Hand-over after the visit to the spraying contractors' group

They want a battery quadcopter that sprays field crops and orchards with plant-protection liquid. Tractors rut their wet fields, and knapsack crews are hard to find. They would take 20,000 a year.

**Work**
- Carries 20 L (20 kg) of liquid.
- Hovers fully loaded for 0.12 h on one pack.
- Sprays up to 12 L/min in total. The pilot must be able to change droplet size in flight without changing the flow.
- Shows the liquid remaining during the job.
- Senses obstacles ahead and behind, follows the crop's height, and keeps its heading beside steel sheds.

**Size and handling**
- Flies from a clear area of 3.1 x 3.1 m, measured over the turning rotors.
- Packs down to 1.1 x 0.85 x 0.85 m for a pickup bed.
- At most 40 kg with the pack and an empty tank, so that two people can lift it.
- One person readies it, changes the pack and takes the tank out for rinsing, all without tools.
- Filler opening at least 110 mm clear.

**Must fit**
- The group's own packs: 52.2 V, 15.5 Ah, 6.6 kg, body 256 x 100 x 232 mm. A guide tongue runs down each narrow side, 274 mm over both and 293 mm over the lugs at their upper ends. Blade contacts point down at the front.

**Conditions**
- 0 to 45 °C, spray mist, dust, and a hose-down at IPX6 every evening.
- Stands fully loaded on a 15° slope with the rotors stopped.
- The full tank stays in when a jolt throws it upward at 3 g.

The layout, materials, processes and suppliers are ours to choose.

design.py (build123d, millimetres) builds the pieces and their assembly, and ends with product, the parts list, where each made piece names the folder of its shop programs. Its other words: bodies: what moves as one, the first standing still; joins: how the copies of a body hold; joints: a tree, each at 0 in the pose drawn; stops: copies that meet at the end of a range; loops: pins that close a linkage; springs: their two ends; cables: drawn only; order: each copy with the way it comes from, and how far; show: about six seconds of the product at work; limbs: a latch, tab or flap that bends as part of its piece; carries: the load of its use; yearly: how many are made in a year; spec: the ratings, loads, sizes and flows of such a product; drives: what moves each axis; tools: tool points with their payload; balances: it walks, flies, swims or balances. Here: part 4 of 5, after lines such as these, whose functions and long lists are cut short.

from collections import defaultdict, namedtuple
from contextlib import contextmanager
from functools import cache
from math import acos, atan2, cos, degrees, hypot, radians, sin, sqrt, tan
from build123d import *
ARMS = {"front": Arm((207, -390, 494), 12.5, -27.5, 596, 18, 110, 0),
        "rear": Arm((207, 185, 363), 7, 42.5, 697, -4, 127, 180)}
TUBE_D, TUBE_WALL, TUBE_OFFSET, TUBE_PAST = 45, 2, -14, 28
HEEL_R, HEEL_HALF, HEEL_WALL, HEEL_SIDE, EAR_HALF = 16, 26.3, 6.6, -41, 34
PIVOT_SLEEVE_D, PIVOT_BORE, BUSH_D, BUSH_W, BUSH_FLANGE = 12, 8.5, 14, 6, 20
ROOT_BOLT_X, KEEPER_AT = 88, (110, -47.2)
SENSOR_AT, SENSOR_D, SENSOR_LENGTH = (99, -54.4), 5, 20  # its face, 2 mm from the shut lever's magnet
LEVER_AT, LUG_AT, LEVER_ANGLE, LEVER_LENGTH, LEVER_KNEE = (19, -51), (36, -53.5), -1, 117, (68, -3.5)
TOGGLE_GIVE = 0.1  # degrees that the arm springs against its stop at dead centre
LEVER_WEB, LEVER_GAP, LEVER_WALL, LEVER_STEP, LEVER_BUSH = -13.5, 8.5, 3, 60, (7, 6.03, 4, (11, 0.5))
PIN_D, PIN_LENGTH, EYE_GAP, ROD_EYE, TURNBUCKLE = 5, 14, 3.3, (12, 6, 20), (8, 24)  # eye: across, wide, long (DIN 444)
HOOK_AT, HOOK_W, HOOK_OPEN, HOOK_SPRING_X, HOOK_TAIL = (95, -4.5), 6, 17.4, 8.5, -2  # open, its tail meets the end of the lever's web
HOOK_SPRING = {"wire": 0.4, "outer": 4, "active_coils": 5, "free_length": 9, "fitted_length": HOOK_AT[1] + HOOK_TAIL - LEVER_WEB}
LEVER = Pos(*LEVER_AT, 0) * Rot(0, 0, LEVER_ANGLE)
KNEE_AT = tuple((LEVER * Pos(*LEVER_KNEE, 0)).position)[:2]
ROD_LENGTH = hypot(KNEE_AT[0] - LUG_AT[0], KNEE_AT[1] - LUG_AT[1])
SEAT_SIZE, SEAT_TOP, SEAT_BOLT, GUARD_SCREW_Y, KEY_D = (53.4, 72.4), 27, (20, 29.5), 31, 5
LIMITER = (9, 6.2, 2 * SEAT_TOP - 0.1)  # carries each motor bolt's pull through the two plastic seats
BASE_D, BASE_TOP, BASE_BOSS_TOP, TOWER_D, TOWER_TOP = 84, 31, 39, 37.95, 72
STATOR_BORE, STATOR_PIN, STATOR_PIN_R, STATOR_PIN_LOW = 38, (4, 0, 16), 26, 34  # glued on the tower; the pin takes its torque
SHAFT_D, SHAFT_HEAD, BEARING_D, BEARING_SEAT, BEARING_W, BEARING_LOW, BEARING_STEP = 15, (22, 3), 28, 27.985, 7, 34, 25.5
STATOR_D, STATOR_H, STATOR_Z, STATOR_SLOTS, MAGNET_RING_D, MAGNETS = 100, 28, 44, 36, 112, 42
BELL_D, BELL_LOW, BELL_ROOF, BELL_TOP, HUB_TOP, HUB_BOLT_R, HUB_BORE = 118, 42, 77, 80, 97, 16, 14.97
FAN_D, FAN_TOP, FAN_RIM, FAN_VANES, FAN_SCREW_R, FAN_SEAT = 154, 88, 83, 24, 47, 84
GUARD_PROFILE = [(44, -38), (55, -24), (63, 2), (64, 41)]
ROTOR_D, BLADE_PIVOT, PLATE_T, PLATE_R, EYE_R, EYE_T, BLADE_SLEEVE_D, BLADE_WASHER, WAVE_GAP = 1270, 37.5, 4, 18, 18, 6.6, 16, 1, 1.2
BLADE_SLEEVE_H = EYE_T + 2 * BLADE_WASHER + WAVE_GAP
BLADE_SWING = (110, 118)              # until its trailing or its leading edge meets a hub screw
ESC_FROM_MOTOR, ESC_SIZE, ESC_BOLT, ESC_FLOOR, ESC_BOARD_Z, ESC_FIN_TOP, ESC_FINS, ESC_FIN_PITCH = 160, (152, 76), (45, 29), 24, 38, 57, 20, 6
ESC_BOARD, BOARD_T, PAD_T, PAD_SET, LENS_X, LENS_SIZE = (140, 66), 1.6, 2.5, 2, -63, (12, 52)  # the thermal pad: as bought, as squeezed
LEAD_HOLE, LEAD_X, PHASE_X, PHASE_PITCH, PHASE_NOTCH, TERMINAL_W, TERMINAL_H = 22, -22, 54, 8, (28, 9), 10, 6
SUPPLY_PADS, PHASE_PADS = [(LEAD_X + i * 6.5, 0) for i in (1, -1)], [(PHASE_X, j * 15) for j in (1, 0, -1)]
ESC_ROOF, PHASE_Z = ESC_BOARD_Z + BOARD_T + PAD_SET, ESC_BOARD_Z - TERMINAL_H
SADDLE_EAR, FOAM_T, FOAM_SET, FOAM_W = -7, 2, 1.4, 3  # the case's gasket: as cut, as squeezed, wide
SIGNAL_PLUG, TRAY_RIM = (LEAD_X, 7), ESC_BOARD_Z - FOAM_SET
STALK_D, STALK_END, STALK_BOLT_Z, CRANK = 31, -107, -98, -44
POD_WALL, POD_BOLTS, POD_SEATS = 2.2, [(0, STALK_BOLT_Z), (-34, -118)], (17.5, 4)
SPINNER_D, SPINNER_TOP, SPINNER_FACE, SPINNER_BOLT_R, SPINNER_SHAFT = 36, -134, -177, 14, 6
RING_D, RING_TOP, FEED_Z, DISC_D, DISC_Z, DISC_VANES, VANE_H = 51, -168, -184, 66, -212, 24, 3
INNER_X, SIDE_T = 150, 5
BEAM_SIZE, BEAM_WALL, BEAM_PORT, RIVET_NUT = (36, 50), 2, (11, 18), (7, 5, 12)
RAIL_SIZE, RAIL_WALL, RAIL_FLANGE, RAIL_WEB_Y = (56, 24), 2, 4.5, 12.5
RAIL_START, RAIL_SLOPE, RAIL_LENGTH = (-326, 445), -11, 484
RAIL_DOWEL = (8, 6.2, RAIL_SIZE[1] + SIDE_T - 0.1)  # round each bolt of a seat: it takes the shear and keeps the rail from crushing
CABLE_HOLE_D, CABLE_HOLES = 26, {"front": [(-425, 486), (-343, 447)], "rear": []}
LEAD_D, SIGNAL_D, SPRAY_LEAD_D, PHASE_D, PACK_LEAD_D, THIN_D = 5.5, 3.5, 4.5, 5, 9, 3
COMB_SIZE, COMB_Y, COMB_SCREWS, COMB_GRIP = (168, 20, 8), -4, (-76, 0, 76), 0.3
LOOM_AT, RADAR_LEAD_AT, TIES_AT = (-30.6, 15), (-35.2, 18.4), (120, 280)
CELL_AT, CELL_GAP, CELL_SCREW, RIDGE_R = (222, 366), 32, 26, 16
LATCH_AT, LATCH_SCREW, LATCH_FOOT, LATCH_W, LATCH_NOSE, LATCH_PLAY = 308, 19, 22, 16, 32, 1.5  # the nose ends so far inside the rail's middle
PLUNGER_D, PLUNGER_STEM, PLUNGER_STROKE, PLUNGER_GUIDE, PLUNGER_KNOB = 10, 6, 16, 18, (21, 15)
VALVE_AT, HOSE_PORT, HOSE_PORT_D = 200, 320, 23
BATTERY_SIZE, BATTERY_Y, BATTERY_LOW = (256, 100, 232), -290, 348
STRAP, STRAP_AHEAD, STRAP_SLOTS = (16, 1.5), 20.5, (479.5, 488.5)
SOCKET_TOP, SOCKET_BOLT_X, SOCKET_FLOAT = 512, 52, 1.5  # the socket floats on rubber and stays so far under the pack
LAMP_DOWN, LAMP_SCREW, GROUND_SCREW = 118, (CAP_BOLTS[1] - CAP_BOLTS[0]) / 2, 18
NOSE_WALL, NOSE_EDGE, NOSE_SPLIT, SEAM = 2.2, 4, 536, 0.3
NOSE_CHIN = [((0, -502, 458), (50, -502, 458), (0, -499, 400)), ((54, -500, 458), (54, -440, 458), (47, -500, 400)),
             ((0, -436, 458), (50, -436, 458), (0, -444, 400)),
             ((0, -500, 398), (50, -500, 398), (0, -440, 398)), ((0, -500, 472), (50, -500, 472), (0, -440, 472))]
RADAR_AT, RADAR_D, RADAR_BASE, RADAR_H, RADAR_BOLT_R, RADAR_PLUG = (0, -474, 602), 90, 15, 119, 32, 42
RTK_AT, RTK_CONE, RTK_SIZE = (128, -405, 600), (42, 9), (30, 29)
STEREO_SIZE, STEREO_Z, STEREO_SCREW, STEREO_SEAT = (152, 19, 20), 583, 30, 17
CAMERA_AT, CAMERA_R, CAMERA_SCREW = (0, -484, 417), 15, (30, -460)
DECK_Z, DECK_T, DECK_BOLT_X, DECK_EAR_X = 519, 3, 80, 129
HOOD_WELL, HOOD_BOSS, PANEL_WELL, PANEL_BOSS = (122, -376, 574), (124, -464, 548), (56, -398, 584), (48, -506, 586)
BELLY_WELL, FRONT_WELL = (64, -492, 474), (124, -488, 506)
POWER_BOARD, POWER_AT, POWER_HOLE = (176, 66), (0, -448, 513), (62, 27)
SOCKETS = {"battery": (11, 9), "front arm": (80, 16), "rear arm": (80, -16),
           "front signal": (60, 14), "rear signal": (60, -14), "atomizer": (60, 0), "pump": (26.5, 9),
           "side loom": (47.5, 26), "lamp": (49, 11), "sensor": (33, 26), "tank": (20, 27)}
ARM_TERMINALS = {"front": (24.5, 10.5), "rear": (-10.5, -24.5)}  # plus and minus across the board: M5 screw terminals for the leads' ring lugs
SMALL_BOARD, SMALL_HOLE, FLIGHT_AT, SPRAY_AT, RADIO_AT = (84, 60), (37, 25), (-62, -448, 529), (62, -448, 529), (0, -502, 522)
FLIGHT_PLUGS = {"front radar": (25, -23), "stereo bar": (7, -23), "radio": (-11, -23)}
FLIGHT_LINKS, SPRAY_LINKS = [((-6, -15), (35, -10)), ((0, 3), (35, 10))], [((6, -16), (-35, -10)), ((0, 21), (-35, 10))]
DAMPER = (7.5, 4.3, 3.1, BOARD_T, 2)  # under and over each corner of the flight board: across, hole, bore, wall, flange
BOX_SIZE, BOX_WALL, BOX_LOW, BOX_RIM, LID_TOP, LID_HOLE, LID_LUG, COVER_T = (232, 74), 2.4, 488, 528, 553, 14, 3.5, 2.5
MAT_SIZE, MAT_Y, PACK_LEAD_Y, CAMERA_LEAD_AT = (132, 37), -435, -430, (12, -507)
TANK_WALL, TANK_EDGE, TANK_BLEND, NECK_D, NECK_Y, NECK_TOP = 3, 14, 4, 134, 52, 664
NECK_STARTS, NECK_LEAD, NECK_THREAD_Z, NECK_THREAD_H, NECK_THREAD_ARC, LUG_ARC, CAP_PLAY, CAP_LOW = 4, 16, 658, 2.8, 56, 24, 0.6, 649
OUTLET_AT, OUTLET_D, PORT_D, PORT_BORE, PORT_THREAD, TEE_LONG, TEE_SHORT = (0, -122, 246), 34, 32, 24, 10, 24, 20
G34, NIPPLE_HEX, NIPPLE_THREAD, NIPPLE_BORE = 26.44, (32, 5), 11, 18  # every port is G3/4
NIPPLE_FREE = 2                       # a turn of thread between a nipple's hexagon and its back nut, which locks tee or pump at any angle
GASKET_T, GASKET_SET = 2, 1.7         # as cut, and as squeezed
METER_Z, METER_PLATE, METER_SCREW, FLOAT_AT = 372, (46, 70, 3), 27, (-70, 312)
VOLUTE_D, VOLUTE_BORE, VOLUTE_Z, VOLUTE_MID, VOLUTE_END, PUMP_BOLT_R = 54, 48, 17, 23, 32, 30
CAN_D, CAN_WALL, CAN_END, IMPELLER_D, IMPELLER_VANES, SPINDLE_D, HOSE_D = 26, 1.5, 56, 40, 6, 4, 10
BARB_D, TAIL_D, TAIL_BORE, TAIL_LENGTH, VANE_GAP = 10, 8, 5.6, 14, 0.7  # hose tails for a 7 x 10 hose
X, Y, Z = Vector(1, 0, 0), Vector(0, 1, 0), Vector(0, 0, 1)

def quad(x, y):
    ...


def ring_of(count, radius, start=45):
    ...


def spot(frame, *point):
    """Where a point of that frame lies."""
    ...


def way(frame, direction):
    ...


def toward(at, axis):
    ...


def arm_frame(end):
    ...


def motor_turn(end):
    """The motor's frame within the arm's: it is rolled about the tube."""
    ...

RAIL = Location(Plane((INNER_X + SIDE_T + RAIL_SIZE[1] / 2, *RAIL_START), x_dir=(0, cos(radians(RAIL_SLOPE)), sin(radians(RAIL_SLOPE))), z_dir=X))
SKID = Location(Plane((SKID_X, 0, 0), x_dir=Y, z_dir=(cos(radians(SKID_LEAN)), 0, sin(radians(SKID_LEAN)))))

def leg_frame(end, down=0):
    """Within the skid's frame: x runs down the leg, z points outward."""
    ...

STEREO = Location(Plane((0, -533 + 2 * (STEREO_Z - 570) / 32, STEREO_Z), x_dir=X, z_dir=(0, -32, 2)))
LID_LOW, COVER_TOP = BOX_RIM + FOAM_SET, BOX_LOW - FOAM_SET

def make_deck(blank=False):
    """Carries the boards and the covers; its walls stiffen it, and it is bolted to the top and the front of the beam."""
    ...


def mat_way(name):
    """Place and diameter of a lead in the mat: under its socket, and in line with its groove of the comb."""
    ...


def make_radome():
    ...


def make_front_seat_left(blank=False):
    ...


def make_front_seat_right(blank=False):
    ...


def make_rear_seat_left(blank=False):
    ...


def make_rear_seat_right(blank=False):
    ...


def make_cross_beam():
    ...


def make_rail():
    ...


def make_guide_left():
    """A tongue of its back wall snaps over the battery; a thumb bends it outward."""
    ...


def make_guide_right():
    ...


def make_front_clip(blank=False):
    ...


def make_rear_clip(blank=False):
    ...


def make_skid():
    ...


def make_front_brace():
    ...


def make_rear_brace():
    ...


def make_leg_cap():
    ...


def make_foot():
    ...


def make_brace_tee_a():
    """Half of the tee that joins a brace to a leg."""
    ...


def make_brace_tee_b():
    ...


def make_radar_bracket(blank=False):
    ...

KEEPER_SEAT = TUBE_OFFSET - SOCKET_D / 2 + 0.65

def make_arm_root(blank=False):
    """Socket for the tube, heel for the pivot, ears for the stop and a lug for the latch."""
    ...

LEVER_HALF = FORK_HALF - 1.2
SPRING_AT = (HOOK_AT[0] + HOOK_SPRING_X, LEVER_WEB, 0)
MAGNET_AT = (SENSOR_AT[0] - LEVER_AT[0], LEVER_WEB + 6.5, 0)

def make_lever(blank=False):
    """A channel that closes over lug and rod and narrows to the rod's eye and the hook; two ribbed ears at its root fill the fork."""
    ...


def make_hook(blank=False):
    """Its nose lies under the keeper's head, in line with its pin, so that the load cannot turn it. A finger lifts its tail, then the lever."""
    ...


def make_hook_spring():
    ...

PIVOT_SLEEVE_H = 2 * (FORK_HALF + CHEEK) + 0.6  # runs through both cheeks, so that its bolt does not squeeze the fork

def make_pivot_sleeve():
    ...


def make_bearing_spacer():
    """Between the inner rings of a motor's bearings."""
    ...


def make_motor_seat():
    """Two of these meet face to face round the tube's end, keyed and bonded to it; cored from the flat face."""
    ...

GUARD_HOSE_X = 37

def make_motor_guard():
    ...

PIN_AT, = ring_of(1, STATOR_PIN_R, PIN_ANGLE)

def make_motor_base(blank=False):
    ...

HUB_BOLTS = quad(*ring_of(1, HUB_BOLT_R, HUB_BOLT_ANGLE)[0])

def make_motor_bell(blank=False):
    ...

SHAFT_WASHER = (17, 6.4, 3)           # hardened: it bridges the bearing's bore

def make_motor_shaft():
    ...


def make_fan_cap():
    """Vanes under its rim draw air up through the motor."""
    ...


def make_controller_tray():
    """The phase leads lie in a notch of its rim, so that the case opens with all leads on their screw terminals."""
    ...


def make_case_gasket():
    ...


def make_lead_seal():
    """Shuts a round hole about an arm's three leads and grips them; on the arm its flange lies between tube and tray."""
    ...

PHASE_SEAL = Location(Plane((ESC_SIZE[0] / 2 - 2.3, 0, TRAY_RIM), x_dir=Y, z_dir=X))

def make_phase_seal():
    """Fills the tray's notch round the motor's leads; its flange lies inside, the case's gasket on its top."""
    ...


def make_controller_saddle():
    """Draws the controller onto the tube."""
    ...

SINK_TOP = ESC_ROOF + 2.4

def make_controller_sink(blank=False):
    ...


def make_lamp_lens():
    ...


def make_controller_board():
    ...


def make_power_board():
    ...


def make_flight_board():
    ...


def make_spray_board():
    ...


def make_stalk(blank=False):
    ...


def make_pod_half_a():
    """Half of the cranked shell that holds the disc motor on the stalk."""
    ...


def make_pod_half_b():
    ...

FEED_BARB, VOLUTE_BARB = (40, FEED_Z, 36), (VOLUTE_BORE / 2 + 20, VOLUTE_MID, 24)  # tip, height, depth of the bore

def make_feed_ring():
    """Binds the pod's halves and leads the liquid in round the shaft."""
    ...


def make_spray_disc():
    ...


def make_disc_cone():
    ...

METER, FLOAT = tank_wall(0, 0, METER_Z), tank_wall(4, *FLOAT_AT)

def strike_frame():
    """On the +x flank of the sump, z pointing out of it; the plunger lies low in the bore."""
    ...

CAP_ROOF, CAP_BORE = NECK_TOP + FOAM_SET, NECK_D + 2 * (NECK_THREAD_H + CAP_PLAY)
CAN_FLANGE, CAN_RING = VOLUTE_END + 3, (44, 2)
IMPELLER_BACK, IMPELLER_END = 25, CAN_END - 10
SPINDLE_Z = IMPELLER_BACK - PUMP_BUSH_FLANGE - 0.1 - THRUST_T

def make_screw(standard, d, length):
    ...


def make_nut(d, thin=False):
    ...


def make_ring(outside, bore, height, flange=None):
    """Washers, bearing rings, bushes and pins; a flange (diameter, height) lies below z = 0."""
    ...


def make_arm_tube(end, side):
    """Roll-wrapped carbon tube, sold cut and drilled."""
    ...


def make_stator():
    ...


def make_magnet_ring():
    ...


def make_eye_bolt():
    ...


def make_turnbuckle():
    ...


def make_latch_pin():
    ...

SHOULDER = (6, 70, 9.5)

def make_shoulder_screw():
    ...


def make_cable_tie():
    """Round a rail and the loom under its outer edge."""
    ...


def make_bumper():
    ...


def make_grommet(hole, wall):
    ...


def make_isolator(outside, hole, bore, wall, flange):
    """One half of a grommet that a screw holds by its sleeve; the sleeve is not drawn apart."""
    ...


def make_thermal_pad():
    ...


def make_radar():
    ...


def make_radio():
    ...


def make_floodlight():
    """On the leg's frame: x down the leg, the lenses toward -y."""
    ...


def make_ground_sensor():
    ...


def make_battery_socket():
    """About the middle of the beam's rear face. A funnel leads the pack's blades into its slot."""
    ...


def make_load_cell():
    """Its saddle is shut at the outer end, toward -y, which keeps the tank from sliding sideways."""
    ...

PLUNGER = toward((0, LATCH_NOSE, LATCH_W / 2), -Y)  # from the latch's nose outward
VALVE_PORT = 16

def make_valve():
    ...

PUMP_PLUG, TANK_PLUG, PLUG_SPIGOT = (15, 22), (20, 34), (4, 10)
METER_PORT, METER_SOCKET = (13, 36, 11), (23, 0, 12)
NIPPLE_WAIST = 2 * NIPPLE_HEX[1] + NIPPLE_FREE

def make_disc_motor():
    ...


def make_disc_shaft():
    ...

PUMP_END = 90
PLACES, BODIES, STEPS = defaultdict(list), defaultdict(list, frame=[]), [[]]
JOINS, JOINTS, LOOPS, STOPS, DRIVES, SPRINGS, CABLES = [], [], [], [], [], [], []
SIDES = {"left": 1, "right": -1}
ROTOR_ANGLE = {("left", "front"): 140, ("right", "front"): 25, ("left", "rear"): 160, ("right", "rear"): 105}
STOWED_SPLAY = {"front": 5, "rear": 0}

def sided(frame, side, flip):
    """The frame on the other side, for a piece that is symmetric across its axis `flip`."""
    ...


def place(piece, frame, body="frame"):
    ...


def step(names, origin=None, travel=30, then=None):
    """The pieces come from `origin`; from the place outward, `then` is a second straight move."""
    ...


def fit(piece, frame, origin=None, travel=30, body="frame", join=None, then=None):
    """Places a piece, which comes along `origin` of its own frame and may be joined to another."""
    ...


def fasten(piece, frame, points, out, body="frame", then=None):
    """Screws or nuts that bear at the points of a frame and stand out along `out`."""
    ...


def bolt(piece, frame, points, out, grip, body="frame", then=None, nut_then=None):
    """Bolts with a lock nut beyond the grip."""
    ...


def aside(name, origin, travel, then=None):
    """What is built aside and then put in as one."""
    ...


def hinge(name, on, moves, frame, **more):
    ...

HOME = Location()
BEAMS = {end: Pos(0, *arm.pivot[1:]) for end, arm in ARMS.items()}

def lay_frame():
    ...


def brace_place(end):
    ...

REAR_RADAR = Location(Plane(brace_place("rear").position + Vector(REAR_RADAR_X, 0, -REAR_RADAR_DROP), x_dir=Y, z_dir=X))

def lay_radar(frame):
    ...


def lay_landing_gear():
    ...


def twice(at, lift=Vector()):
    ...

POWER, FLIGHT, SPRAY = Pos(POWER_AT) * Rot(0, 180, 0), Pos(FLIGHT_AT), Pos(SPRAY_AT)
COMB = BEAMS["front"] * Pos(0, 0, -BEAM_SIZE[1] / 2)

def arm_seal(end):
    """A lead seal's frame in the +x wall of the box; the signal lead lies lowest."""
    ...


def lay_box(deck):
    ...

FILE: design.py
def lay_nose():
    with aside("deck", Z, 80):
        deck = fit("Deck", HOME)
        for piece, frame, holes in (("Power board", POWER, POWER_HOLE), ("Spray board", SPRAY, SMALL_HOLE)):
            fit(piece, frame, Z, 70)
            fasten("Tapping screw 2.9x9.5", frame, [(x, y, BOARD_T) for x, y in quad(*holes)], Z)
        with aside("flight board", Z, 70):
            board = fit("Flight board", FLIGHT)
            for x, y in quad(*SMALL_HOLE):
                for z, along in ((-DAMPER[4], Z), (BOARD_T + DAMPER[4], -Z)):
                    fit("Board damper", FLIGHT * toward((x, y, z), along), -Z, 10, join=(board, "press"))
        fasten("Tapping screw 2.9x13", FLIGHT, [(x, y, BOARD_T + DAMPER[4]) for x, y in quad(*SMALL_HOLE)], Z)
        fit("Radio", Pos(RADIO_AT), Z, 70)
        fasten("Tapping screw 2.9x9.5", Pos(RADIO_AT), twice((30, 6, 3)), Z)
    fasten("Button screw M5x16", BEAMS["front"], twice((DECK_BOLT_X, 0, BEAM_SIZE[1] / 2 + DECK_T)), Z)
    fasten("Button screw M5x16", BEAMS["front"], twice((DECK_EAR_X, -BEAM_SIZE[0] / 2 - 3.4, 0)), -Y)
    lay_box(deck)
    fit("Cable comb", COMB, -Z, 20)
    fasten("Button screw M5x16", COMB, [(x, 0, -COMB_SIZE[2]) for x in COMB_SCREWS], -Z)
    with aside("hood", Z, 80):
        fit("Hood", HOME)
        for at in twice(RTK_AT):
            fit("RTK antenna", Pos(at), Z)
        fasten("Thin nut M12", HOME, twice(RTK_AT, -Z * NOSE_WALL), -Z)
    with aside("top panel", Z, 80):
        with aside("front radar", None, 0):
            lay_radar(Pos(RADAR_AT))
        fit("Top panel", HOME, -Z, 70)
        fasten("Button screw M4x10", Pos(RADAR_AT), [(x, y, -NOSE_WALL) for x, y in ring_of(3, RADAR_BOLT_R, 90)], -Z)
        fit("Stereo bar", STEREO, Z)
        fasten("Tapping screw 2.9x25", STEREO, twice((STEREO_SCREW, 0, STEREO_SEAT)), Z)
    for top, hidden in ((HOOD_WELL, HOOD_BOSS), (PANEL_WELL, PANEL_BOSS)):
        fasten("Tapping screw 3.5x13", HOME, twice(top, Z * NOSE_WALL), Z)
        fasten("Tapping screw 3.5x13", HOME, twice(hidden, -Z * 3), -Z)
    with aside("belly", -Z, 90):
        fit("Belly", HOME)
        camera = [place("Camera mount", Pos(CAMERA_AT)), place("Camera head", Pos(CAMERA_AT), "camera")]
        step(camera, Vector(0, 1, 0.2), 3.4, Vector(0, 12, 90))
        fasten("Button screw M3x8", HOME, twice((*CAMERA_SCREW, NOSE_CHIN[3][0][2])), -Z)
    fasten("Tapping screw 3.5x13", HOME, twice(BELLY_WELL, -Z * NOSE_WALL), -Z)
    fit("Front cover", HOME, -Y, 70)
    fasten("Tapping screw 3.5x13", HOME, twice(FRONT_WELL, -Y * NOSE_WALL), -Y)
    hinge("camera tilt", "frame", "camera", toward(CAMERA_AT, X), range=[0, 90])
    DRIVES.append({"joint": "camera tilt", "by": camera, "rated": 0.05, "peak": 0.1, "speed": 90})


def lay_motor(name, arm, motor, spin):
    rotor = name + " rotor"
    with aside(name + " motor", way(motor, Z), 30):
        base = fit("Motor base", motor, body=arm)
        for z, origin in ((BEARING_LOW, -Z), (TOWER_TOP - BEARING_W, Z)):
            rings = [place("Bearing outer ring", motor * Pos(0, 0, z), arm), place("Bearing inner ring", motor * Pos(0, 0, z), rotor)]
            step(rings, way(motor, origin), 20)
            JOINS.append([rings[0], base, "press"])
            if z == BEARING_LOW:
                fit("Bearing spacer", motor * Pos(0, 0, z + BEARING_W), Z, 40, rotor)
        fit("Stator pin", motor * Pos(*PIN_AT, STATOR_PIN_LOW), Z, 45, arm, (base, "press"))
        stator = fit("Stator", motor, Z, 40, arm, (base, "glue"))
        with aside(name + " bell", way(motor, Z), 50):
            bell = fit("Motor bell", spin, body=rotor)
            magnets = fit("Magnet ring", spin, -Z, 36, rotor, (bell, "glue"))
            fit("Motor shaft", spin, Z, 70, rotor, (bell, "press"))
            fit("Fan cap", spin, Z, 30, rotor)
            fasten("Button screw M3x6", spin, [(x, y, FAN_SEAT - 1) for x, y in ring_of(4, FAN_SCREW_R)], Z, rotor)
        fit("Retaining washer", spin * toward((0, 0, BEARING_LOW), -Z), Z, 12, rotor)
        fasten("Button screw M6x12", spin, [(0, 0, BEARING_LOW - SHAFT_WASHER[2])], -Z, rotor)
    hinge(rotor, arm, rotor, motor)
    DRIVES.append({"joint": rotor, "by": [stator, magnets], "rated": 9, "peak": 16, "speed": 15600})

def lay_blades(name, spin, piece):
    rotor, floor = name + " rotor", HUB_TOP + PLATE_T
    with aside(name + " hub plate", way(spin, Z), 20):
        plate = fit("Hub plate", spin * Pos(0, 0, HUB_TOP), body=rotor)
        for side in (1, -1):
            fit("Press nut", spin * Pos(side * BLADE_PIVOT, 0, HUB_TOP), -Z, 10, rotor, (plate, "press"))
    fasten("Cap screw M5x12", spin, [(x, y, floor) for x, y in HUB_BOLTS], Z, rotor)
    for k in (1, 2):
        pivot, body = spin * Rot(0, 0, 180 * (k - 1)) * Pos(BLADE_PIVOT, 0, floor), f"{name} blade {k}"
        fit("Blade sleeve", pivot, Z, 15, rotor)
        fit("Blade washer", pivot, Z, 15, rotor)
        blade = fit(piece, pivot * Pos(0, 0, BLADE_WASHER + EYE_T / 2), Z, 15, body)
        washer = fit("Blade washer", pivot * Pos(0, 0, BLADE_WASHER + EYE_T), Z, 15, rotor)
        fit("Wave spring", pivot * Pos(0, 0, 2 * BLADE_WASHER + EYE_T), Z, 15, rotor)
        back, ahead = BLADE_SWING[::1 if (piece == "Blade CCW") == (k == 1) else -1]
        hinge(body, rotor, body, pivot * Rot(180 * (k - 1), 0, 0), range=[-back, ahead], holds_by=[washer, blade])
    fit("Clamp plate", top := spin * Pos(0, 0, floor + BLADE_SLEEVE_H), Z, 15, rotor)
    step([place("Washer M8", top * Pos(p), rotor) for p in twice((BLADE_PIVOT, 0, PLATE_T))], way(top, Z), 10)
    fasten("Hex bolt M8x25", top, twice((BLADE_PIVOT, 0, PLATE_T + 1.6)), Z, rotor)


def lay_controller(name, arm, frame):
    """The tray goes on the tube; the leads are screwed to the board, and the heat sink with the board shuts the case."""
    with aside(name + " tray", way(frame, Z), 40):
        tray = fit("Controller tray", frame, body=arm)
        fit("Lead seal", frame * Pos(LEAD_X, 0, 0), -Z, 30, arm, (tray, "press"))
    fit("Phase seal", frame * PHASE_SEAL, Y, 16, arm, (tray, "glue"))
    with aside(name + " controller", way(frame, Z), 40):
        sink = fit("Controller sink", frame, body=arm)
        fit("Lamp lens", frame * Pos(LENS_X, 0, SINK_TOP + 0.05), Z, 20, arm, (sink, "glue"))
        fit("Thermal pad", frame * Pos(2, 0, ESC_ROOF - PAD_T), -Z, 10, arm, (sink, "glue"))
        fit("Controller board", controller_board(frame), Z, 10, arm)
        fit("Case gasket", frame * Pos(0, 0, ESC_BOARD_Z - FOAM_T), -Z, 10, arm, (sink, "glue"))
    fit("Controller saddle", frame, -Z, 30, arm)
    fasten("Cap screw M4x55", frame, [(x, y, SADDLE_EAR) for x, y in quad(*ESC_BOLT)], -Z, arm)


def controller_board(frame):
    """Its parts face the tray; its back lies on the heat sink."""
    return frame * Pos(0, 0, ESC_BOARD_Z + BOARD_T) * Rot(180, 0, 0)


def lay_hose_end(frame, tip, z, body="frame"):
    tail = frame * toward((tip - TAIL_LENGTH, 0, z), X)
    end = fit("Hose end", tail, Z, TAIL_LENGTH + 4, body)
    fit("Hose clip", tail * Pos(0, 0, 3), Z, TAIL_LENGTH, body, (end, "crimp"))


def lay_atomizer(hand, arm, motor):
    axis, body = motor * Pos(CRANK, 0, 0), hand + " disc"
    fit("Pod half A", motor, Y, 30, arm)
    unit = [place("Disc motor", axis, arm), place("Disc shaft", axis, body)]
    step(unit, way(motor, -Y), 30)
    fit("Pod half B", motor, -Y, 30, arm)
    for (x, z), seat, screw in zip(POD_BOLTS, POD_SEATS, ("Cap screw M4x40", "Cap screw M4x16")):
        bolt(screw, motor, [(x, seat, z)], Y, 2 * seat, arm)
    fit("Feed ring", axis, -Z, 50, arm)
    fasten("Button screw M3x8", axis, [(0, j * SPINNER_BOLT_R, SPINNER_FACE - 2.5) for j in (1, -1)], -Z, arm)
    lay_hose_end(axis, *FEED_BARB[:2], arm)
    with aside(body, way(axis, -Z), 30):
        plate = fit("Spray disc", axis, body=body)
        fit("Disc cone", axis, Z, 20, body, (plate, "weld"))
    fasten("Button screw M3x8", axis, [(0, 0, DISC_Z)], -Z, body)
    hinge(body, arm, body, axis)
    DRIVES.append({"joint": body, "by": unit, "rated": 0.15, "peak": 0.28, "speed": 72000})


def arm_frames(end, side):
    """The frames of an arm's hinge, motor and controller."""
    along = Pos(ARMS[end].length - ESC_FROM_MOTOR, TUBE_OFFSET, 0) * Rot(-90, 0, 0)
    return sided(arm_frame(end), side, "z"), sided(arm_frame(end) * motor_turn(end), side, "y"), sided(arm_frame(end) * along, side, "y")


def rod_swing(fold):
    """How far a latch's rod has turned on its lug, with the lever open and the arm folded so far."""
    to_axle, to_knee = Vector(LEVER_AT).rotate(Axis.Z, -fold) - Vector(LUG_AT), Vector(KNEE_AT) - Vector(LUG_AT)
    corner = acos((ROD_LENGTH ** 2 + to_axle.length ** 2 - hypot(*LEVER_KNEE) ** 2) / (2 * ROD_LENGTH * to_axle.length))
    return degrees(atan2(to_axle.Y, to_axle.X) + corner - atan2(to_knee.Y, to_knee.X)) % 360 - 360


def lay_latch(name, root, up, socket, keeper, fold, stowed, cradled):
    """The turnbuckle sets how hard the toggle presses the arm on its stop; the keeper screw sets the hook.
    The rod alone turns one way from locked to folded: the arm first gives a little as the toggle passes centre, and the lever swings out and back."""
    arm, link, handle, claw = (f"{name} {part}" for part in ("arm", "rod", "lever", "hook"))
    lever = root * LEVER
    rod = root * Pos(*LUG_AT, 0) * Rot(0, 0, degrees(atan2(KNEE_AT[1] - LUG_AT[1], KNEE_AT[0] - LUG_AT[0])))
    middle, pivot, seat = ROD_LENGTH / 2, lever * Pos(*HOOK_AT, 0), lever * toward(SPRING_AT, Y)
    with aside(link, way(rod, -Y), 24):
        fit("Turnbuckle", rod * Pos(middle - TURNBUCKLE[1] / 2, 0, 0) * Rot(0, 90, 0), body=link)
        fit("Thin nut M5", rod * Pos(middle + TURNBUCKLE[1] / 2, 0, 0) * Rot(0, 90, 0), Z, 10, link)
        fit("Eye bolt left-hand", rod, -X, 16, link)
        fit("Eye bolt", rod * Pos(ROD_LENGTH, 0, 0) * Rot(0, 0, 180), -X, 16, link)
    fit("Latch pin", root * toward((*LUG_AT, 0), up), Z, 60, arm, (socket, "press"))
    with aside(handle, way(root, X), 3, way(root, (30, -40, 0))):
        channel = fit("Lever", lever, body=handle)
        for out in (Z, -Z):
            fit("Lever bush", lever * toward(out * (LEVER_HALF + 0.13), -out), -Z, 10, handle, (channel, "press"))
        fit("Lock magnet", lever * toward(MAGNET_AT, Y), Z, 16, handle, (channel, "glue"))
        spring = fit("Hook spring", seat, Z, 24, handle)
        hook = fit("Hook", pivot, Y, 24, claw)
        fit("Latch pin", pivot * toward((0, 0, 0), up), Z, 30, handle, (channel, "press"))
    axle, half = root * toward(LEVER_AT, up), (SHOULDER[1] - 1.6 - 1) / 2  # the nut stops on the shoulder, so that the fork is not squeezed
    fit("Washer M6", axle * Pos(0, 0, half), Z, 16)
    fit("Shoulder screw", axle * Pos(0, 0, half + 1.6), Z, 86)
    fit("Shim", axle * Pos(0, 0, -half - 1), -Z, 16)
    fasten("Lock nut M5", axle, [(0, 0, -half - 1)], -Z)
    fit("Latch pin", lever * toward((*LEVER_KNEE, 0), up), Z, 30, handle, (channel, "press"))
    hinge(handle, "frame", handle, lever)
    folded = round(rod_swing(fold) - 0.1, 1)
    hinge(link, arm, link, rod, range=[folded, 0], after={claw: HOOK_OPEN} | stowed, holds_by=[hook, keeper])
    hinge(claw, handle, claw, pivot * Rot(180, 0, 0), range=[0, HOOK_OPEN])
    LOOPS.append({"between": [handle, link], "at": tuple(spot(root, *KNEE_AT, 0)), "axis": tuple(way(root, Z))})
    STOPS.extend([{"joint": link, "at": 0, "between": [channel, socket]}, {"joint": link, "at": folded, "between": cradled}])
    STOPS.extend({"joint": claw, "at": angle, "between": [hook, channel]} for angle in (0, HOOK_OPEN))
    SPRINGS.append({"copy": spring, "from": [handle, tuple(seat.position)], "to": [claw, tuple(spot(seat, 0, 0, HOOK_SPRING["fitted_length"]))]})


def lay_arm(hand, end):
    name, side = f"{hand} {end}", SIDES[hand]
    arm, (root, motor, controller) = name + " arm", arm_frames(end, side)
    up, spin = Z * (1 if way(root, Z).Z > 0 else -1), motor * Rot(0, 0, ROTOR_ANGLE[hand, end])
    seat = f"{end.title()} seat {hand}-1"
    with aside(arm, way(root, X), 70):
        socket = fit("Arm root", root, body=arm)
        for out in (Z, -Z):
            fit("Pivot bush", root * toward(out * (HEEL_HALF - 0.25), -out), -Z, 10, arm, (socket, "press"))
        tube = fit(f"Tube {name}", root, X, 80, arm, (socket, "glue"))
        bolt("Button screw M5x60", root, [Vector(ROOT_BOLT_X, TUBE_OFFSET) + up * 26.5], up, 53, arm)
        fit("Rivet nut", root * toward((KEEPER_AT[0], KEEPER_SEAT - 0.03, 0), Y), -Z, 16, arm, (socket, "crimp"))
        fasten("Thin nut M5", root, [(KEEPER_AT[0], KEEPER_SEAT - 0.03, 0)], -Y, arm)
        keeper, = fasten("Button screw M5x16", root, [(*KEEPER_AT, 0)], -Y, arm)
        fit("Lock sensor", root * toward(SENSOR_AT, Y), -Z, SENSOR_LENGTH + 4, arm)
        fasten("Thin nut M5", root, [(SENSOR_AT[0], KEEPER_SEAT - 0.03, 0)], -Y, arm)
        fit("Motor seat", motor, Z, 30, arm, (tube, "glue"))
        lay_motor(name, arm, motor, spin)
        fit("Motor seat", motor * Rot(180, 0, 0), Z, 30, arm, (tube, "glue"))
        step([place("Limiter", motor * Pos(x, y, SEAT_TOP - LIMITER[2]), arm) for x, y in quad(*SEAT_BOLT)], way(motor, -Z), 60)
        fasten("Washer M6", motor, [(x, y, -SEAT_TOP) for x, y in quad(*SEAT_BOLT)], -Z, arm)
        fasten("Cap screw M6x65", motor, [(x, y, -SEAT_TOP - 1.6) for x, y in quad(*SEAT_BOLT)], -Z, arm)
        lay_controller(name, arm, controller)
        fit("Motor guard", motor, -Z, 90, arm)
        if end == "rear":
            fit("Stalk", motor, -Z, 10, arm)
        fasten("Tapping screw 4.2x25", motor, [(0, j * GUARD_SCREW_Y, GUARD_PROFILE[0][1] - 3.5 * (end == "rear")) for j in (1, -1)], -Z, arm)
        if end == "rear":
            lay_atomizer(hand, arm, motor)
    below = root * toward(-up * PIVOT_SLEEVE_H / 2, -up)
    fit("Pivot sleeve", below * Rot(180, 0, 0), Z, PIVOT_SLEEVE_H + 4)
    step([place("Washer M8", below)], X * side, 60)
    step([place("Lock nut M8", below * Pos(0, 0, 1.6))], X * side, 60)
    fasten("Button screw M8x80", root, [up * PIVOT_SLEEVE_H / 2], up)
    stowed = {name + " rotor": (90 - ROTOR_ANGLE[hand, end]) % 180 + side * STOWED_SPLAY[end],
              **{f"{name} blade {k}": 90 * (1 if ROTOR_ANGLE[hand, end] <= 90 else -1) for k in (1, 2)}}
    cradled = [tube, f"{end.title()} clip-{1 if side > 0 else 2}"]
    lay_latch(name, root, up, socket, keeper, ARMS[end].fold, stowed, cradled)
    hinge(name + " fold", "frame", arm, root, range=[-TOGGLE_GIVE, ARMS[end].fold])
    STOPS.extend([{"joint": name + " fold", "at": 0, "between": [socket, seat]}, {"joint": name + " fold", "at": ARMS[end].fold, "between": cradled}])
    return spin


UNION = NIPPLE_WAIST + 2 * GASKET_SET
TEE = Pos(OUTLET_AT) * Pos(0, 0, -UNION - TEE_LONG)
FLOW_METER = METER * Pos(0, 0, METER_PLATE[2] + 8)
BARB_RISE = 30


def pump_frame(side):
    return TEE * Location(Plane((side * (TEE_SHORT + UNION), 0, 0), x_dir=(0, -cos(radians(BARB_RISE)), sin(radians(BARB_RISE))), z_dir=X * side))


def lay_port_seal(face):
    fit("Port seal", face * Pos(0, 0, (GASKET_SET - GASKET_T) / 2), Z, 16)


def lay_union(mouth):
    """A nipple and its back nut between two flat seals; z points out of the port."""
    lay_port_seal(mouth)
    fit("Nipple", mouth * Pos(0, 0, GASKET_SET), Z, 16)
    fit("Back nut", mouth * Pos(0, 0, GASKET_SET + NIPPLE_HEX[1] + NIPPLE_FREE), Z, 20)
    lay_port_seal(mouth * Pos(0, 0, UNION - GASKET_SET))


def lay_drain(mouth):
    lay_port_seal(mouth)
    with aside("drain plug", way(mouth, Z), 50):
        plug = fit("Drain plug", mouth * Pos(0, 0, GASKET_SET))
        fit("Strainer", mouth * toward((0, 0, GASKET_SET - NIPPLE_THREAD), -Z), Z, 10, join=(plug, "press"))


def lay_pump(hand):
    pump, body = pump_frame(SIDES[hand]), hand + " pump"
    lay_union(pump * Pos(0, 0, -UNION))
    with aside(body, way(pump, Z), 20):
        can = fit("Pump can", pump)
        fit("Pump O-ring", pump * Pos(0, 0, VOLUTE_END - CAN_RING[1] / 2), -Z, 12)
        with aside(hand + " impeller", way(pump, -Z), 30):
            impeller = fit("Impeller", pump, body=body)
            fit("Pump bush", pump * Pos(0, 0, IMPELLER_BACK), -Z, 30, body, (impeller, "glue"))
            magnet = fit("Impeller magnet", pump * Pos(0, 0, VOLUTE_END + 1), Z, 16, body, (impeller, "glue"))
        with aside(hand + " spindle", way(pump, -Z), 40):
            fit("Pump spindle", head := pump * Pos(0, 0, SPINDLE_Z), join=(can, "press"))
            fit("Thrust washer", head, Z, 36)
        fit("Volute", pump, -Z, 20)
        unit = [place("Pump motor", pump), place("Magnet cup", pump, body)]
        step(unit, way(pump, Z), 26)
        fasten("Tapping screw 3.5x16", pump, [(x, y, CAN_FLANGE + 4) for x, y in ring_of(4, PUMP_BOLT_R)], Z)
    lay_hose_end(pump, *VOLUTE_BARB[:2])
    JOINS.append([magnet, unit[1], "magnet"])  # the two do not touch: the coupling acts through the can
    hinge(body, "frame", body, pump)
    DRIVES.append({"joint": body, "by": unit, "rated": 0.12, "peak": 0.25, "speed": 54000})
    return unit[0]


def lay_tank_latch(hand):
    side, name = SIDES[hand], hand + " tank latch"
    foot = sided(RAIL, side, "z") * Pos(LATCH_AT, RAIL_SIZE[0] / 2, 0) * Rot(-90, 0, 0) * Rot(0, 0, 90 - 90 * side)
    step(unit := [place("Tank latch", foot), place("Tank plunger", foot, name)], way(foot, Z))
    fasten("Tapping screw 4.2x13", foot, twice((LATCH_SCREW, 0, 4)), Z)
    hinge(name, "frame", name, foot * PLUNGER, type="slide", range=[0, PLUNGER_STROKE], holds_by=unit)
    STOPS.extend({"joint": name, "at": at, "between": unit} for at in (0, PLUNGER_STROKE))
    return unit[1]


def lay_tank():
    drawn_back = {lay_tank_latch(hand): (side * PLUNGER_STROKE, 0, 0) for hand, side in SIDES.items()}
    with aside("tank", way(RAIL, Y), 320):
        tank = fit("Tank", HOME)
        fit("Outlet spud", Pos(OUTLET_AT), -Z, 10, join=(tank, "weld"))
        for side in SIDES.values():
            fit("Tank strike", sided(strike_frame(), side, "x"), Z, 10, join=(tank, "weld"))
        step(switch := [place("Float switch", FLOAT), place("Float bung", FLOAT)], way(FLOAT, Z), 62)
        JOINS.append([switch[1], tank, "press"])
        fit("Meter plate", METER, Z, 10, join=(tank, "weld"))
        meter = fit("Flow meter", FLOW_METER, Z, 10)
        fasten("Tapping screw 3.5x13", FLOW_METER, [(0, j * METER_SCREW, 4) for j in (1, -1)], Z)
        lay_union(toward(OUTLET_AT, -Z))
        fit("Outlet tee", TEE, -Z, 16)
        lay_drain(TEE * toward(-Z * TEE_LONG, -Z))
        motors = {side: lay_pump(hand) for hand, side in SIDES.items()}
    STEPS[-1][-1]["aside"] = drawn_back
    fit("Tank plug", FLOW_METER * toward(METER_SOCKET, X), Z, 10, join=(meter, "press"))
    for side, motor in motors.items():
        fit("Pump plug", pump_frame(side) * Pos(0, 0, PUMP_END), Z, 10, join=(motor, "press"))
    with aside("cap", Z, 24):
        cap = fit("Tank cap", neck := Pos(0, NECK_Y, 0), body="cap")
        seal = fit("Cap seal", neck * Pos(0, 0, CAP_ROOF - FOAM_T), -Z, 24, "cap", (cap, "glue"))
        fit("Vent valve", neck * toward((0, 0, CAP_ROOF + 3), -Z), -Z, 16, "cap")
        fasten("Thin nut M12", neck, [(0, 0, CAP_ROOF)], -Z, "cap")
    STEPS[-1][-1] = {"put": ["@cap"], "path": [(0, 0, NECK_LEAD / NECK_STARTS / 2), (0, 0, 24)], "lead": NECK_LEAD, "at": tuple(neck.position)}
    hinge("cap", "frame", "cap", neck * Pos(0, 0, NECK_TOP), type="screw", pitch=NECK_LEAD, range=[0, 180 / NECK_STARTS], comes_out=True, holds_by=[seal, tank])
    JOINS.extend([tank, f"Load cell-{k}", "rests"] for k in range(1, 2 * len(CELL_AT) + 1))


def lay_aircraft():
    lay_frame()
    lay_landing_gear()
    spins = {(hand, end): lay_arm(hand, end) for end in ARMS for hand in SIDES}
    lay_nose()
    lay_tank()
    for (hand, end), spin in spins.items():
        lay_blades(f"{hand} {end}", spin, "Blade CW" if (hand == "left") == (end == "front") else "Blade CCW")
    battery = fit("Battery", Pos(0, BATTERY_Y, BATTERY_LOW), Z, 260)
    JOINS.append([battery, "Guide left-1", "snap"])
    STEPS[-1].append({"put": [strap := place("Pack strap", Pos(0, BATTERY_Y - STRAP_AHEAD, 0))], "in_place": "tied"})
    JOINS.extend([strap, guide, "tie"] for guide in ("Guide left-1", "Guide right-1"))


# ---------------------------------------------------------------- harness and hoses

BLACK_LEAD, RED_LEAD, HOSE = "black rubber", "#b3261e rubber", "#3a3d40 rubber"
BUNDLE = [(-2.9, 2), (2.9, 2), (-2.3, -2.8), (2.1, -3.2)]  # plus, minus, signal and the atomizer's lead in an arm's harness
LOOP_X, LOOP_PITCH, LOOP_R, SENSOR_LEAD_D = 135, 95, 13, 2
RAIL_END = RAIL_LENGTH + 5  # here harness and hose turn outward, over the webs of the rear fork


def cable(d, finish, side, corners, bodies=()):
    """Straights between corners that are given for the +x side, rounded at three diameters. bodies: (from which corner, body)."""
    points = [Vector(side * p.X, p.Y, p.Z) for p in map(Vector, corners)]
    legs = [b - a for a, b in zip(points, points[1:])]
    reach = [0, *(3.2 * d * tan(radians(a.get_angle(b) / 2)) for a, b in zip(legs, legs[1:])), 0]
    through = []
    for k, leg in enumerate(legs):
        ahead, share = leg.normalized(), min(1, (leg.length - 0.5) / (reach[k] + reach[k + 1]))
        for n, at in ((k, points[k] + ahead * reach[k] * share), (k + 1, points[k + 1] - ahead * reach[k + 1] * share)):
            body = ["frame", *(name for start, name in bodies if n >= start)][-1]
            through.append([body, [round(v, 2) for v in at], [round(v, 4) for v in ahead]])
    CABLES.append({"d": d, "finish": finish, "through": through})


def beside(corners, offset):
    """The corners of a lead that keeps its place in a bundle."""
    points = [Vector(p) for p in corners]
    legs = [(b - a).normalized() for a, b in zip(points, points[1:])]
    across = X if abs(legs[0].Z) > 0.99 else legs[0].cross(Z).normalized()
    shift, moved = across * offset[0] + across.cross(legs[0]) * offset[1], []
    for at, before, after in zip(points, [legs[0], *legs], [*legs, legs[-1]]):
        mitre = before + after
        shift -= before * (shift.dot(mitre) / before.dot(mitre))
        moved.append(at + shift)
    return moved


def socket(name, drop=5, along=0):
    x, y = SOCKETS[name]
    return Vector(x, POWER_AT[1] + y + along, POWER_AT[2] - BOARD_T - drop)


def through_mat(name, drop):
    """Down from a socket of the power board, to just above the lead mat."""
    (x, y), _ = mat_way(name)
    at = socket("side loom" if name.startswith("loom") else name, drop)
    return [at, (at.X, at.Y, at.Z - 4), (x, y, COVER_TOP + 4)] if abs(at.X - x) > 2 else [(x, y, at.Z)]


def from_nose(name, drop=5):
    """On from there, and out through the comb under the beam."""
    (x, y), d = mat_way(name)
    z = COMB.position.Z - (d - COMB_GRIP) / 2
    return [*through_mat(name, drop), (x, y, z), (x, COMB.position.Y + 26, z)]


def along_rail(start, stop, y, z):
    return [spot(RAIL, start, y, z), spot(RAIL, stop, y, z)]


def service_loop(start):
    """Two loose turns inside the tube, from an angle on: they pay out 45 mm as the arm folds, which takes 31."""
    return [(LOOP_X + k * LOOP_PITCH / 6, TUBE_OFFSET + y, z) for k, (y, z) in enumerate((ring_of(6, LOOP_R, start) * 3)[:13])]


def lay_arm_harness(hand, end):
    side, arm, (root, motor, controller) = SIDES[hand], f"{hand} {end} arm", arm_frames(end, 1)
    hole, up = ARMS[end].length - ESC_FROM_MOTOR + LEAD_X, 1 if end == "front" else -1
    in_arm = lambda *points: [spot(root, u, v, up * w) for u, v, w in points]
    if end == "front":
        inboard, heel = [(130, -430, 497), (142, -426, 488), *in_arm((-12, -40, 0))], in_arm((14, -22, 0))
    else:
        inboard = [(137, -460, 500), (137, -448, 478), (130, -406, 454), (126, -370, 448), spot(RAIL, -4, 5.5, 0), spot(RAIL, RAIL_END, 5.5, 2.5)]
        heel = in_arm((-12, -24, 7))
    tube = in_arm((ROOT_BOLT_X - 10, -22.4, 0), (LOOP_X - 12, -21, 0), *service_loop(180), (hole - 50, -22.4, 0))
    ways = [beside([*inboard, *heel, *tube], offset) for offset in BUNDLE]
    to_board = lambda x, y, high: [spot(controller, x, side * y, z) for z in (-8, ESC_BOARD_Z - high)]
    in_seal = lambda x, y, *depths: [spot(arm_seal(end), x - LEAD_X, y, ESC_FLOOR + depth) for depth in depths]
    for finish, lead, pad, y in zip((RED_LEAD, BLACK_LEAD), ways, SUPPLY_PADS, ARM_TERMINALS[end]):
        lug = (SOCKETS[end + " arm"][0] + TERMINAL_W / 2, POWER_AT[1] + y, POWER_AT[2] - BOARD_T - TERMINAL_H)
        cable(LEAD_D, finish, side, [lug, *in_seal(*pad, 14, -13), *lead[1:], *to_board(*pad, TERMINAL_H)], [(len(inboard) + 2, arm)])
    signal, (before, beyond) = socket(end + " signal", 4), in_seal(*SIGNAL_PLUG, 14, -11)
    lead_in = [signal, Vector(signal.X, before.Y, before.Z), beyond]
    cable(SIGNAL_D, BLACK_LEAD, side, [*lead_in, *ways[2][1:], *to_board(*SIGNAL_PLUG, 4)], [(len(inboard) + 2, arm)])
    sensor = in_arm((SENSOR_AT[0], SENSOR_AT[1] + SENSOR_LENGTH, 0), (SENSOR_AT[0], -23, 0))  # a branch of the signal lead, in its sleeve
    cable(SENSOR_LEAD_D, BLACK_LEAD, side, [*sensor, *ways[2][len(inboard) + 3:], *to_board(*SIGNAL_PLUG, 4)], [(0, arm)])
    flank = 1 if way(motor, Y).dot(way(controller, Z)) > 0 else -1
    holes = sorted((-PHASE_PITCH, 0, PHASE_PITCH), key=lambda y: -way(controller, Y).dot(way(motor, Z)) * y)
    for y, (x, across) in zip(holes, ((-43, 14), (-40, 21), (-36, 28))):
        leaving = [spot(controller, *p, PHASE_Z) for p in ((PHASE_X + 5, 1.6 * y), (PHASE_X + 14, y), (ESC_SIZE[0] / 2 + 9, y))]
        cable(PHASE_D, BLACK_LEAD, side, [*leaving, spot(motor, x - 10, flank * (across + 4), 24), spot(motor, x, flank * across, STATOR_Z - 4)], [(0, arm)])
    if end == "front":
        return
    on_motor = lambda *points: [spot(motor, *p) for p in points]
    to_disc = on_motor((-60, 12, -3), (46, 12, -3), (46, 12, -31.3), (-4, 0, -31.3), (-7, 0, -116), (-30, 0, SPINNER_TOP))
    outlet, = through_mat("atomizer", 11)
    cable(SPRAY_LEAD_D, BLACK_LEAD, side, [outlet, (*outlet[:2], 468), (112, -438, 470), *ways[3][2:], *to_disc], [(len(inboard) + 1, arm)])
    valve = -RAIL_SIZE[0] / 2 - VALVE_PORT
    in_rail = [*along_rail(VALVE_AT + 17, VALVE_AT + 30, valve, 0), spot(RAIL, HOSE_PORT - 62, valve + 6, -24),
               spot(RAIL, HOSE_PORT - 26, -2, -35), spot(RAIL, HOSE_PORT + 12, -3, 2), spot(RAIL, HOSE_PORT + 60, -6.8, 0), spot(RAIL, RAIL_END, -6.8, 4)]
    to_ring = on_motor((-60, 0, 8), (GUARD_HOSE_X, 0, 8), (GUARD_HOSE_X, 0, FEED_Z), (CRANK + 40, 0, FEED_Z))
    in_tube = in_arm((-12, -22, -8), (ROOT_BOLT_X - 10, -4, -4), *service_loop(0), (hole - 150, -4, -4), (hole - 70, -14, -13), (hole + 30, -14, -13))
    cable(HOSE_D, HOSE, side, [*in_rail, *in_tube, *to_ring], [(len(in_rail), arm)])

def lay_looms(side):
    pump, lamp = pump_frame(1), SKID * leg_frame("front", LAMP_DOWN)
    under_plate = lambda k: [(125 - 6 * k, -362, 420), (158 + 6 * k, -338, 398 - 5 * k)]
    x, y, z = METER_PORT
    cable(HOSE_D, HOSE, side, [spot(pump, 44, 0, VOLUTE_MID), spot(pump, 68, 0, VOLUTE_MID), spot(FLOW_METER, x, -y - 24, z), spot(FLOW_METER, x, -y, z)])
    cable(HOSE_D, HOSE, side, [spot(FLOW_METER, x, y, z), spot(FLOW_METER, x, y + 46, z), (128, -218, 388),
                               *along_rail(VALVE_AT - 48, VALVE_AT - 17, -RAIL_SIZE[0] / 2 - VALVE_PORT, 0)])
    (x, y, z), = through_mat("battery", 9)
    cable(PACK_LEAD_D, RED_LEAD if side > 0 else BLACK_LEAD, side, [(x, -358, 474), (x, -358, 446), (x, y, 446), (x, y, z)])
    plug = PUMP_END + PUMP_PLUG[1]
    cable(SPRAY_LEAD_D, BLACK_LEAD, side,
          [*from_nose("pump", 11), *under_plate(0), (158, -250, 378), (140, -150, 330), spot(pump, 0, 0, plug + 20) + Z * 50, spot(pump, 0, 0, plug + 20), spot(pump, 0, 0, plug)])
    cable(SIGNAL_D, BLACK_LEAD, side, [*from_nose("lamp", 8), (140, -422, 405), spot(lamp, -54, -48, 0), spot(lamp, -25, -48, 0)])
    on_rail = lambda *points: [spot(RAIL, *p) for p in points]
    branches = [(VALVE_AT - 48, on_rail((VALVE_AT - 24, -36, 26), (VALVE_AT, -64, 26), (VALVE_AT, -64, 11))),
                *((at - 30, on_rail((at, -30, 16), (at, 26, 15), (at, 34, 11))) for at in CELL_AT)]
    for k, ((until, branch), offset) in enumerate(zip(branches, quad(THIN_D / 2, THIN_D / 2)[1:])):
        loom = beside([*under_plate(1.1), spot(RAIL, 30, -35, 15), *along_rail(96, until, *LOOM_AT)], offset)
        cable(THIN_D, BLACK_LEAD, side, [*from_nose(f"loom {k}"), *loom, *branch])
    at = LATCH_AT + 14  # the tank latch's switch: a branch of the last of these leads, in its sleeve
    to_latch = [loom[-1] - way(RAIL, X) * (CELL_AT[1] - at), *on_rail((at, -30, 16), (at, 30.3, 22), (at, 30.3, 11))]
    cable(THIN_D, BLACK_LEAD, side, [*from_nose(f"loom {k}"), *loom[:-1], *to_latch])
    antenna, radio = Vector(RTK_AT) - Z * 12, Vector(RADIO_AT) + Vector(18, 8, 16)
    cable(THIN_D, BLACK_LEAD, side, [antenna, antenna - Z * 26, (76, -446, 564), (24, -456, 562), radio + Z * 22, radio])
    if side > 0:
        radar = spot(REAR_RADAR, 0, 0, 27)
        cable(SIGNAL_D, BLACK_LEAD, side,
              [*from_nose("sensor", 8), *under_plate(2), spot(RAIL, 40, -44, 19), *along_rail(96, TIES_AT[-1] + 66, *RADAR_LEAD_AT), (146, 140, 296),
               (138, 225, 255), *(spot(SKID * leg_frame("rear"), *p) for p in ((85, 0, -16), (125, 0, -16), (185, -30, -36))), radar + X * 40, radar])
        meter = spot(FLOW_METER, *METER_SOCKET)
        cable(SIGNAL_D, BLACK_LEAD, side, [*from_nose("tank"), *under_plate(3), (172, -250, 364), (120, meter.Y, meter.Z), meter + X * TANK_PLUG[1]])
        cable(THIN_D, BLACK_LEAD, side, [spot(FLOAT, 0, 0, 12), spot(FLOAT, 0, 0, 28), (120, -185, 350), meter - Z * 17])
    else:
        brace = brace_place("front")
        cable(SIGNAL_D, BLACK_LEAD, side,
              [*from_nose("sensor", 8), (140, -415, 385), *(spot(SKID * leg_frame("front"), down, -2.5, -14.5) for down in (82, 142)),
               spot(brace, 140, -10, 8), spot(brace, 70, -12, 4), spot(brace, 50, -12, -26), spot(brace, 30, -12, -26)])


def lay_cables():
    for hand, side in SIDES.items():
        for end in ARMS:
            lay_arm_harness(hand, end)
        lay_looms(side)
    x, y = CAMERA_LEAD_AT
    cable(THIN_D, BLACK_LEAD, 1, [(x, -457, CAMERA_AT[2] + 12), (x, -457, 460), (x, y, 476), (x, y, RADIO_AT[2])])
    radio = Vector(RADIO_AT) + Vector(-8, 8, 16)
    leads_in = {"front radar": [Vector(RADAR_AT) - Z * 27, Vector(RADAR_AT) - Z * 37], "radio": [radio, radio + Z * 28, (-50, -492, 566)],
                "stereo bar": [spot(STEREO, 0, 0, 0), spot(STEREO, 0, 0, -20), (-20, -504, 572)]}
    for name, (x, y) in FLIGHT_PLUGS.items():
        cable(THIN_D, BLACK_LEAD, 1, [*leads_in[name], spot(FLIGHT, x, y, 37), spot(FLIGHT, x, y, 6)])
    for board, plugs in ((FLIGHT, FLIGHT_LINKS), (SPRAY, SPRAY_LINKS)):
        for (u, v), (x, y) in plugs:
            low, high = Vector(POWER_AT) + Vector(u, v, 4), spot(board, x, y, 6)
            cable(THIN_D, BLACK_LEAD, 1, [low, (low.X, low.Y, LID_TOP - 5), (high.X, high.Y, LID_TOP - 5), high])


lay_aircraft()
lay_cables()

if __name__ == "__main__":
    copies = lambda piece, shape: [frame * shape for frame in PLACES[piece]]
    assembly = Compound(children=[
        *copies("Cross beam", make_cross_beam()),  # Cross beam
        *copies("Rivet nut", make_ring(*RIVET_NUT)),  # Rivet nut
        *copies("Front seat left", make_front_seat_left()),  # Front seat left
        *copies("Cap screw M6x20", make_screw("ISO4762", 6, 20)),  # Cap screw M6x20
        *copies("Harness grommet", make_grommet(CABLE_HOLE_D, SIDE_T)),  # Harness grommet
        *copies("Rail", make_rail()),  # Rail
        *copies("Grommet", make_grommet(HOSE_PORT_D, RAIL_WALL)),  # Grommet
        *copies("Dowel sleeve", make_ring(RAIL_DOWEL[0] - 0.04, *RAIL_DOWEL[1:])),  # Dowel sleeve
        *copies("Washer M5", make_ring(10, 5.3, 1)),  # Washer M5
        *copies("Guide left", make_guide_left()),  # Guide left
        *copies("Button screw M6x40", make_screw("ISO7380", 6, 40)),  # Button screw M6x40
        *copies("Lock nut M6", make_nut(6)),  # Lock nut M6
        *copies("Rear seat left", make_rear_seat_left()),  # Rear seat left
        *copies("Front clip", make_front_clip()),  # Front clip
        *copies("Bumper", make_bumper()),  # Bumper
        *copies("Rear clip", make_rear_clip()),  # Rear clip
        *copies("Button screw M5x16", make_screw("ISO7380", 5, 16)),  # Button screw M5x16
        *copies("Lock nut M5", make_nut(5)),  # Lock nut M5
        *copies("Load cell", make_load_cell()),  # Load cell
        *copies("Tapping screw 4.2x13", make_screw("TAPPING", 4.2, 13)),  # Tapping screw 4.2x13
        *copies("Shut-off valve", make_valve()),  # Shut-off valve
        *copies("Cable tie", make_cable_tie()),  # Cable tie
        *copies("Front seat right", make_front_seat_right()),  # Front seat right
        *copies("Guide right", make_guide_right()),  # Guide right
        *copies("Rear seat right", make_rear_seat_right()),  # Rear seat right
        *copies("Battery socket", make_battery_socket()),  # Battery socket
        *copies("Socket isolator", make_isolator(14, 10, 5.3, 4, SOCKET_FLOAT)),  # Socket isolator
        *copies("Skid", make_skid()),  # Skid
        *copies("Leg cap", make_leg_cap()),  # Leg cap
        *copies("Button screw M5x40", make_screw("ISO7380", 5, 40)),  # Button screw M5x40
        *copies("Foot", make_foot()),  # Foot
        *copies("Brace tee B", make_brace_tee_b()),  # Brace tee B
        *copies("Brace tee A", make_brace_tee_a()),  # Brace tee A
        *copies("Front brace", make_front_brace()),  # Front brace
        *copies("Ground sensor", make_ground_sensor()),  # Ground sensor
        *copies("Button screw M4x25", make_screw("ISO7380", 4, 25)),  # Button screw M4x25
        *copies("Button screw M4x35", make_screw("ISO7380", 4, 35)),  # Button screw M4x35
        *copies("Lock nut M4", make_nut(4)),  # Lock nut M4
        *copies("Button screw M4x30", make_screw("ISO7380", 4, 30)),  # Button screw M4x30
        *copies("Rear brace", make_rear_brace()),  # Rear brace
        *copies("Radar", make_radar()),  # Radar
        *copies("Radome", make_radome()),  # Radome
        *copies("Radar bracket", make_radar_bracket()),  # Radar bracket
        *copies("Button screw M4x10", make_screw("ISO7380", 4, 10)),  # Button screw M4x10
        *copies("Floodlight", make_floodlight()),  # Floodlight
        *copies("Lock sensor", make_ring(SENSOR_D, 0, SENSOR_LENGTH)),  # Lock sensor
        *copies("Arm root", make_arm_root()),  # Arm root
        *copies("Pivot bush", make_ring(BUSH_D + 0.05, PIVOT_SLEEVE_D + 0.03, BUSH_W, (BUSH_FLANGE, 1))),  # Pivot bush
        *copies("Pivot sleeve", make_pivot_sleeve()),  # Pivot sleeve
        *copies("Lock magnet", make_ring(6, 0, 3)),  # Lock magnet
        *copies("Tube left front", make_arm_tube("front", 1)),  # Tube left front
        *copies("Button screw M5x60", make_screw("ISO7380", 5, 60)),  # Button screw M5x60
        *copies("Thin nut M5", make_nut(5, thin=True)),  # Thin nut M5
        *copies("Controller sink", make_controller_sink()),  # Controller sink
        *copies("Lamp lens", make_lamp_lens()),  # Lamp lens
        *copies("Thermal pad", make_thermal_pad()),  # Thermal pad
        *copies("Controller board", make_controller_board()),  # Controller board
        *copies("Case gasket", make_case_gasket()),  # Case gasket
        *copies("Controller tray", make_controller_tray()),  # Controller tray
        *copies("Lead seal", make_lead_seal()),  # Lead seal
        *copies("Phase seal", make_phase_seal()),  # Phase seal
        *copies("Controller saddle", make_controller_saddle()),  # Controller saddle
        *copies("Cap screw M4x55", make_screw("ISO4762", 4, 55)),  # Cap screw M4x55
        *copies("Motor seat", make_motor_seat()),  # Motor seat
        *copies("Motor base", make_motor_base()),  # Motor base
        *copies("Bearing outer ring", make_ring(BEARING_D, 19.4, BEARING_W)),  # Bearing outer ring
        *copies("Bearing inner ring", make_ring(19.2, SHAFT_D, BEARING_W)),  # Bearing inner ring
        *copies("Bearing spacer", make_bearing_spacer()),  # Bearing spacer
        *copies("Stator pin", make_ring(*STATOR_PIN)),  # Stator pin
        *copies("Limiter", make_ring(*LIMITER)),  # Limiter
        *copies("Stator", make_stator()),  # Stator
        *copies("Motor bell", make_motor_bell()),  # Motor bell
        *copies("Magnet ring", make_magnet_ring()),  # Magnet ring
        *copies("Motor shaft", make_motor_shaft()),  # Motor shaft
        *copies("Fan cap", make_fan_cap()),  # Fan cap
        *copies("Button screw M3x6", make_screw("ISO7380", 3, 6)),  # Button screw M3x6
        *copies("Retaining washer", make_ring(*SHAFT_WASHER)),  # Retaining washer
        *copies("Button screw M6x12", make_screw("ISO7380", 6, 12)),  # Button screw M6x12
        *copies("Washer M6", make_ring(12, 6.4, 1.6)),  # Washer M6
        *copies("Cap screw M6x65", make_screw("ISO4762", 6, 65)),  # Cap screw M6x65
        *copies("Motor guard", make_motor_guard()),  # Motor guard
        *copies("Tapping screw 4.2x25", make_screw("TAPPING", 4.2, 25)),  # Tapping screw 4.2x25
        *copies("Lock nut M8", make_nut(8)),  # Lock nut M8
        *copies("Button screw M8x80", make_screw("ISO7380", 8, 80)),  # Button screw M8x80
        *copies("Turnbuckle", make_turnbuckle()),  # Turnbuckle
        *copies("Eye bolt left-hand", make_eye_bolt()),  # Eye bolt left-hand
        *copies("Eye bolt", make_eye_bolt()),  # Eye bolt
        *copies("Latch pin", make_latch_pin()),  # Latch pin
        *copies("Lever", make_lever()),  # Lever
        *copies("Lever bush", make_ring(LEVER_BUSH[0] + 0.06, *LEVER_BUSH[1:])),  # Lever bush
        *copies("Hook spring", make_hook_spring()),  # Hook spring
        *copies("Hook", make_hook()),  # Hook
        *copies("Shoulder screw", make_shoulder_screw()),  # Shoulder screw
        *copies("Shim", make_ring(12, 6.05, 1)),  # Shim
        *copies("Tube right front", make_arm_tube("front", -1)),  # Tube right front
        *copies("Tube left rear", make_arm_tube("rear", 1)),  # Tube left rear
        *copies("Stalk", make_stalk()),  # Stalk
        *copies("Pod half A", make_pod_half_a()),  # Pod half A
        *copies("Disc motor", make_disc_motor()),  # Disc motor
        *copies("Disc shaft", make_disc_shaft()),  # Disc shaft
        *copies("Pod half B", make_pod_half_b()),  # Pod half B
        *copies("Cap screw M4x40", make_screw("ISO4762", 4, 40)),  # Cap screw M4x40
        *copies("Cap screw M4x16", make_screw("ISO4762", 4, 16)),  # Cap screw M4x16
        *copies("Feed ring", make_feed_ring()),  # Feed ring
        *copies("Button screw M3x8", make_screw("ISO7380", 3, 8)),  # Button screw M3x8
        *copies("Hose end", make_ring(10.7, TAIL_D, TAIL_LENGTH)),  # Hose end
        *copies("Hose clip", make_ring(11.2, 10.2, 5)),  # Hose clip
        *copies("Spray disc", make_spray_disc()),  # Spray disc
        *copies("Disc cone", make_disc_cone()),  # Disc cone
        *copies("Tube right rear", make_arm_tube("rear", -1)),  # Tube right rear
        *copies("Deck", make_deck()),  # Deck
        *copies("Power board", make_power_board()),  # Power board
        *copies("Tapping screw 2.9x9.5", make_screw("TAPPING", 2.9, 9.5)),  # Tapping screw 2.9x9.5
        *copies("Flight board", make_flight_board()),  # Flight board
        *copies("Spray board", make_spray_board()),  # Spray board
        *copies("Radio", make_radio()),  # Radio
        *copies("Board damper", make_isolator(*DAMPER)),  # Board damper
        *copies("Tapping screw 2.9x13", make_screw("TAPPING", 2.9, 13)),  # Tapping screw 2.9x13
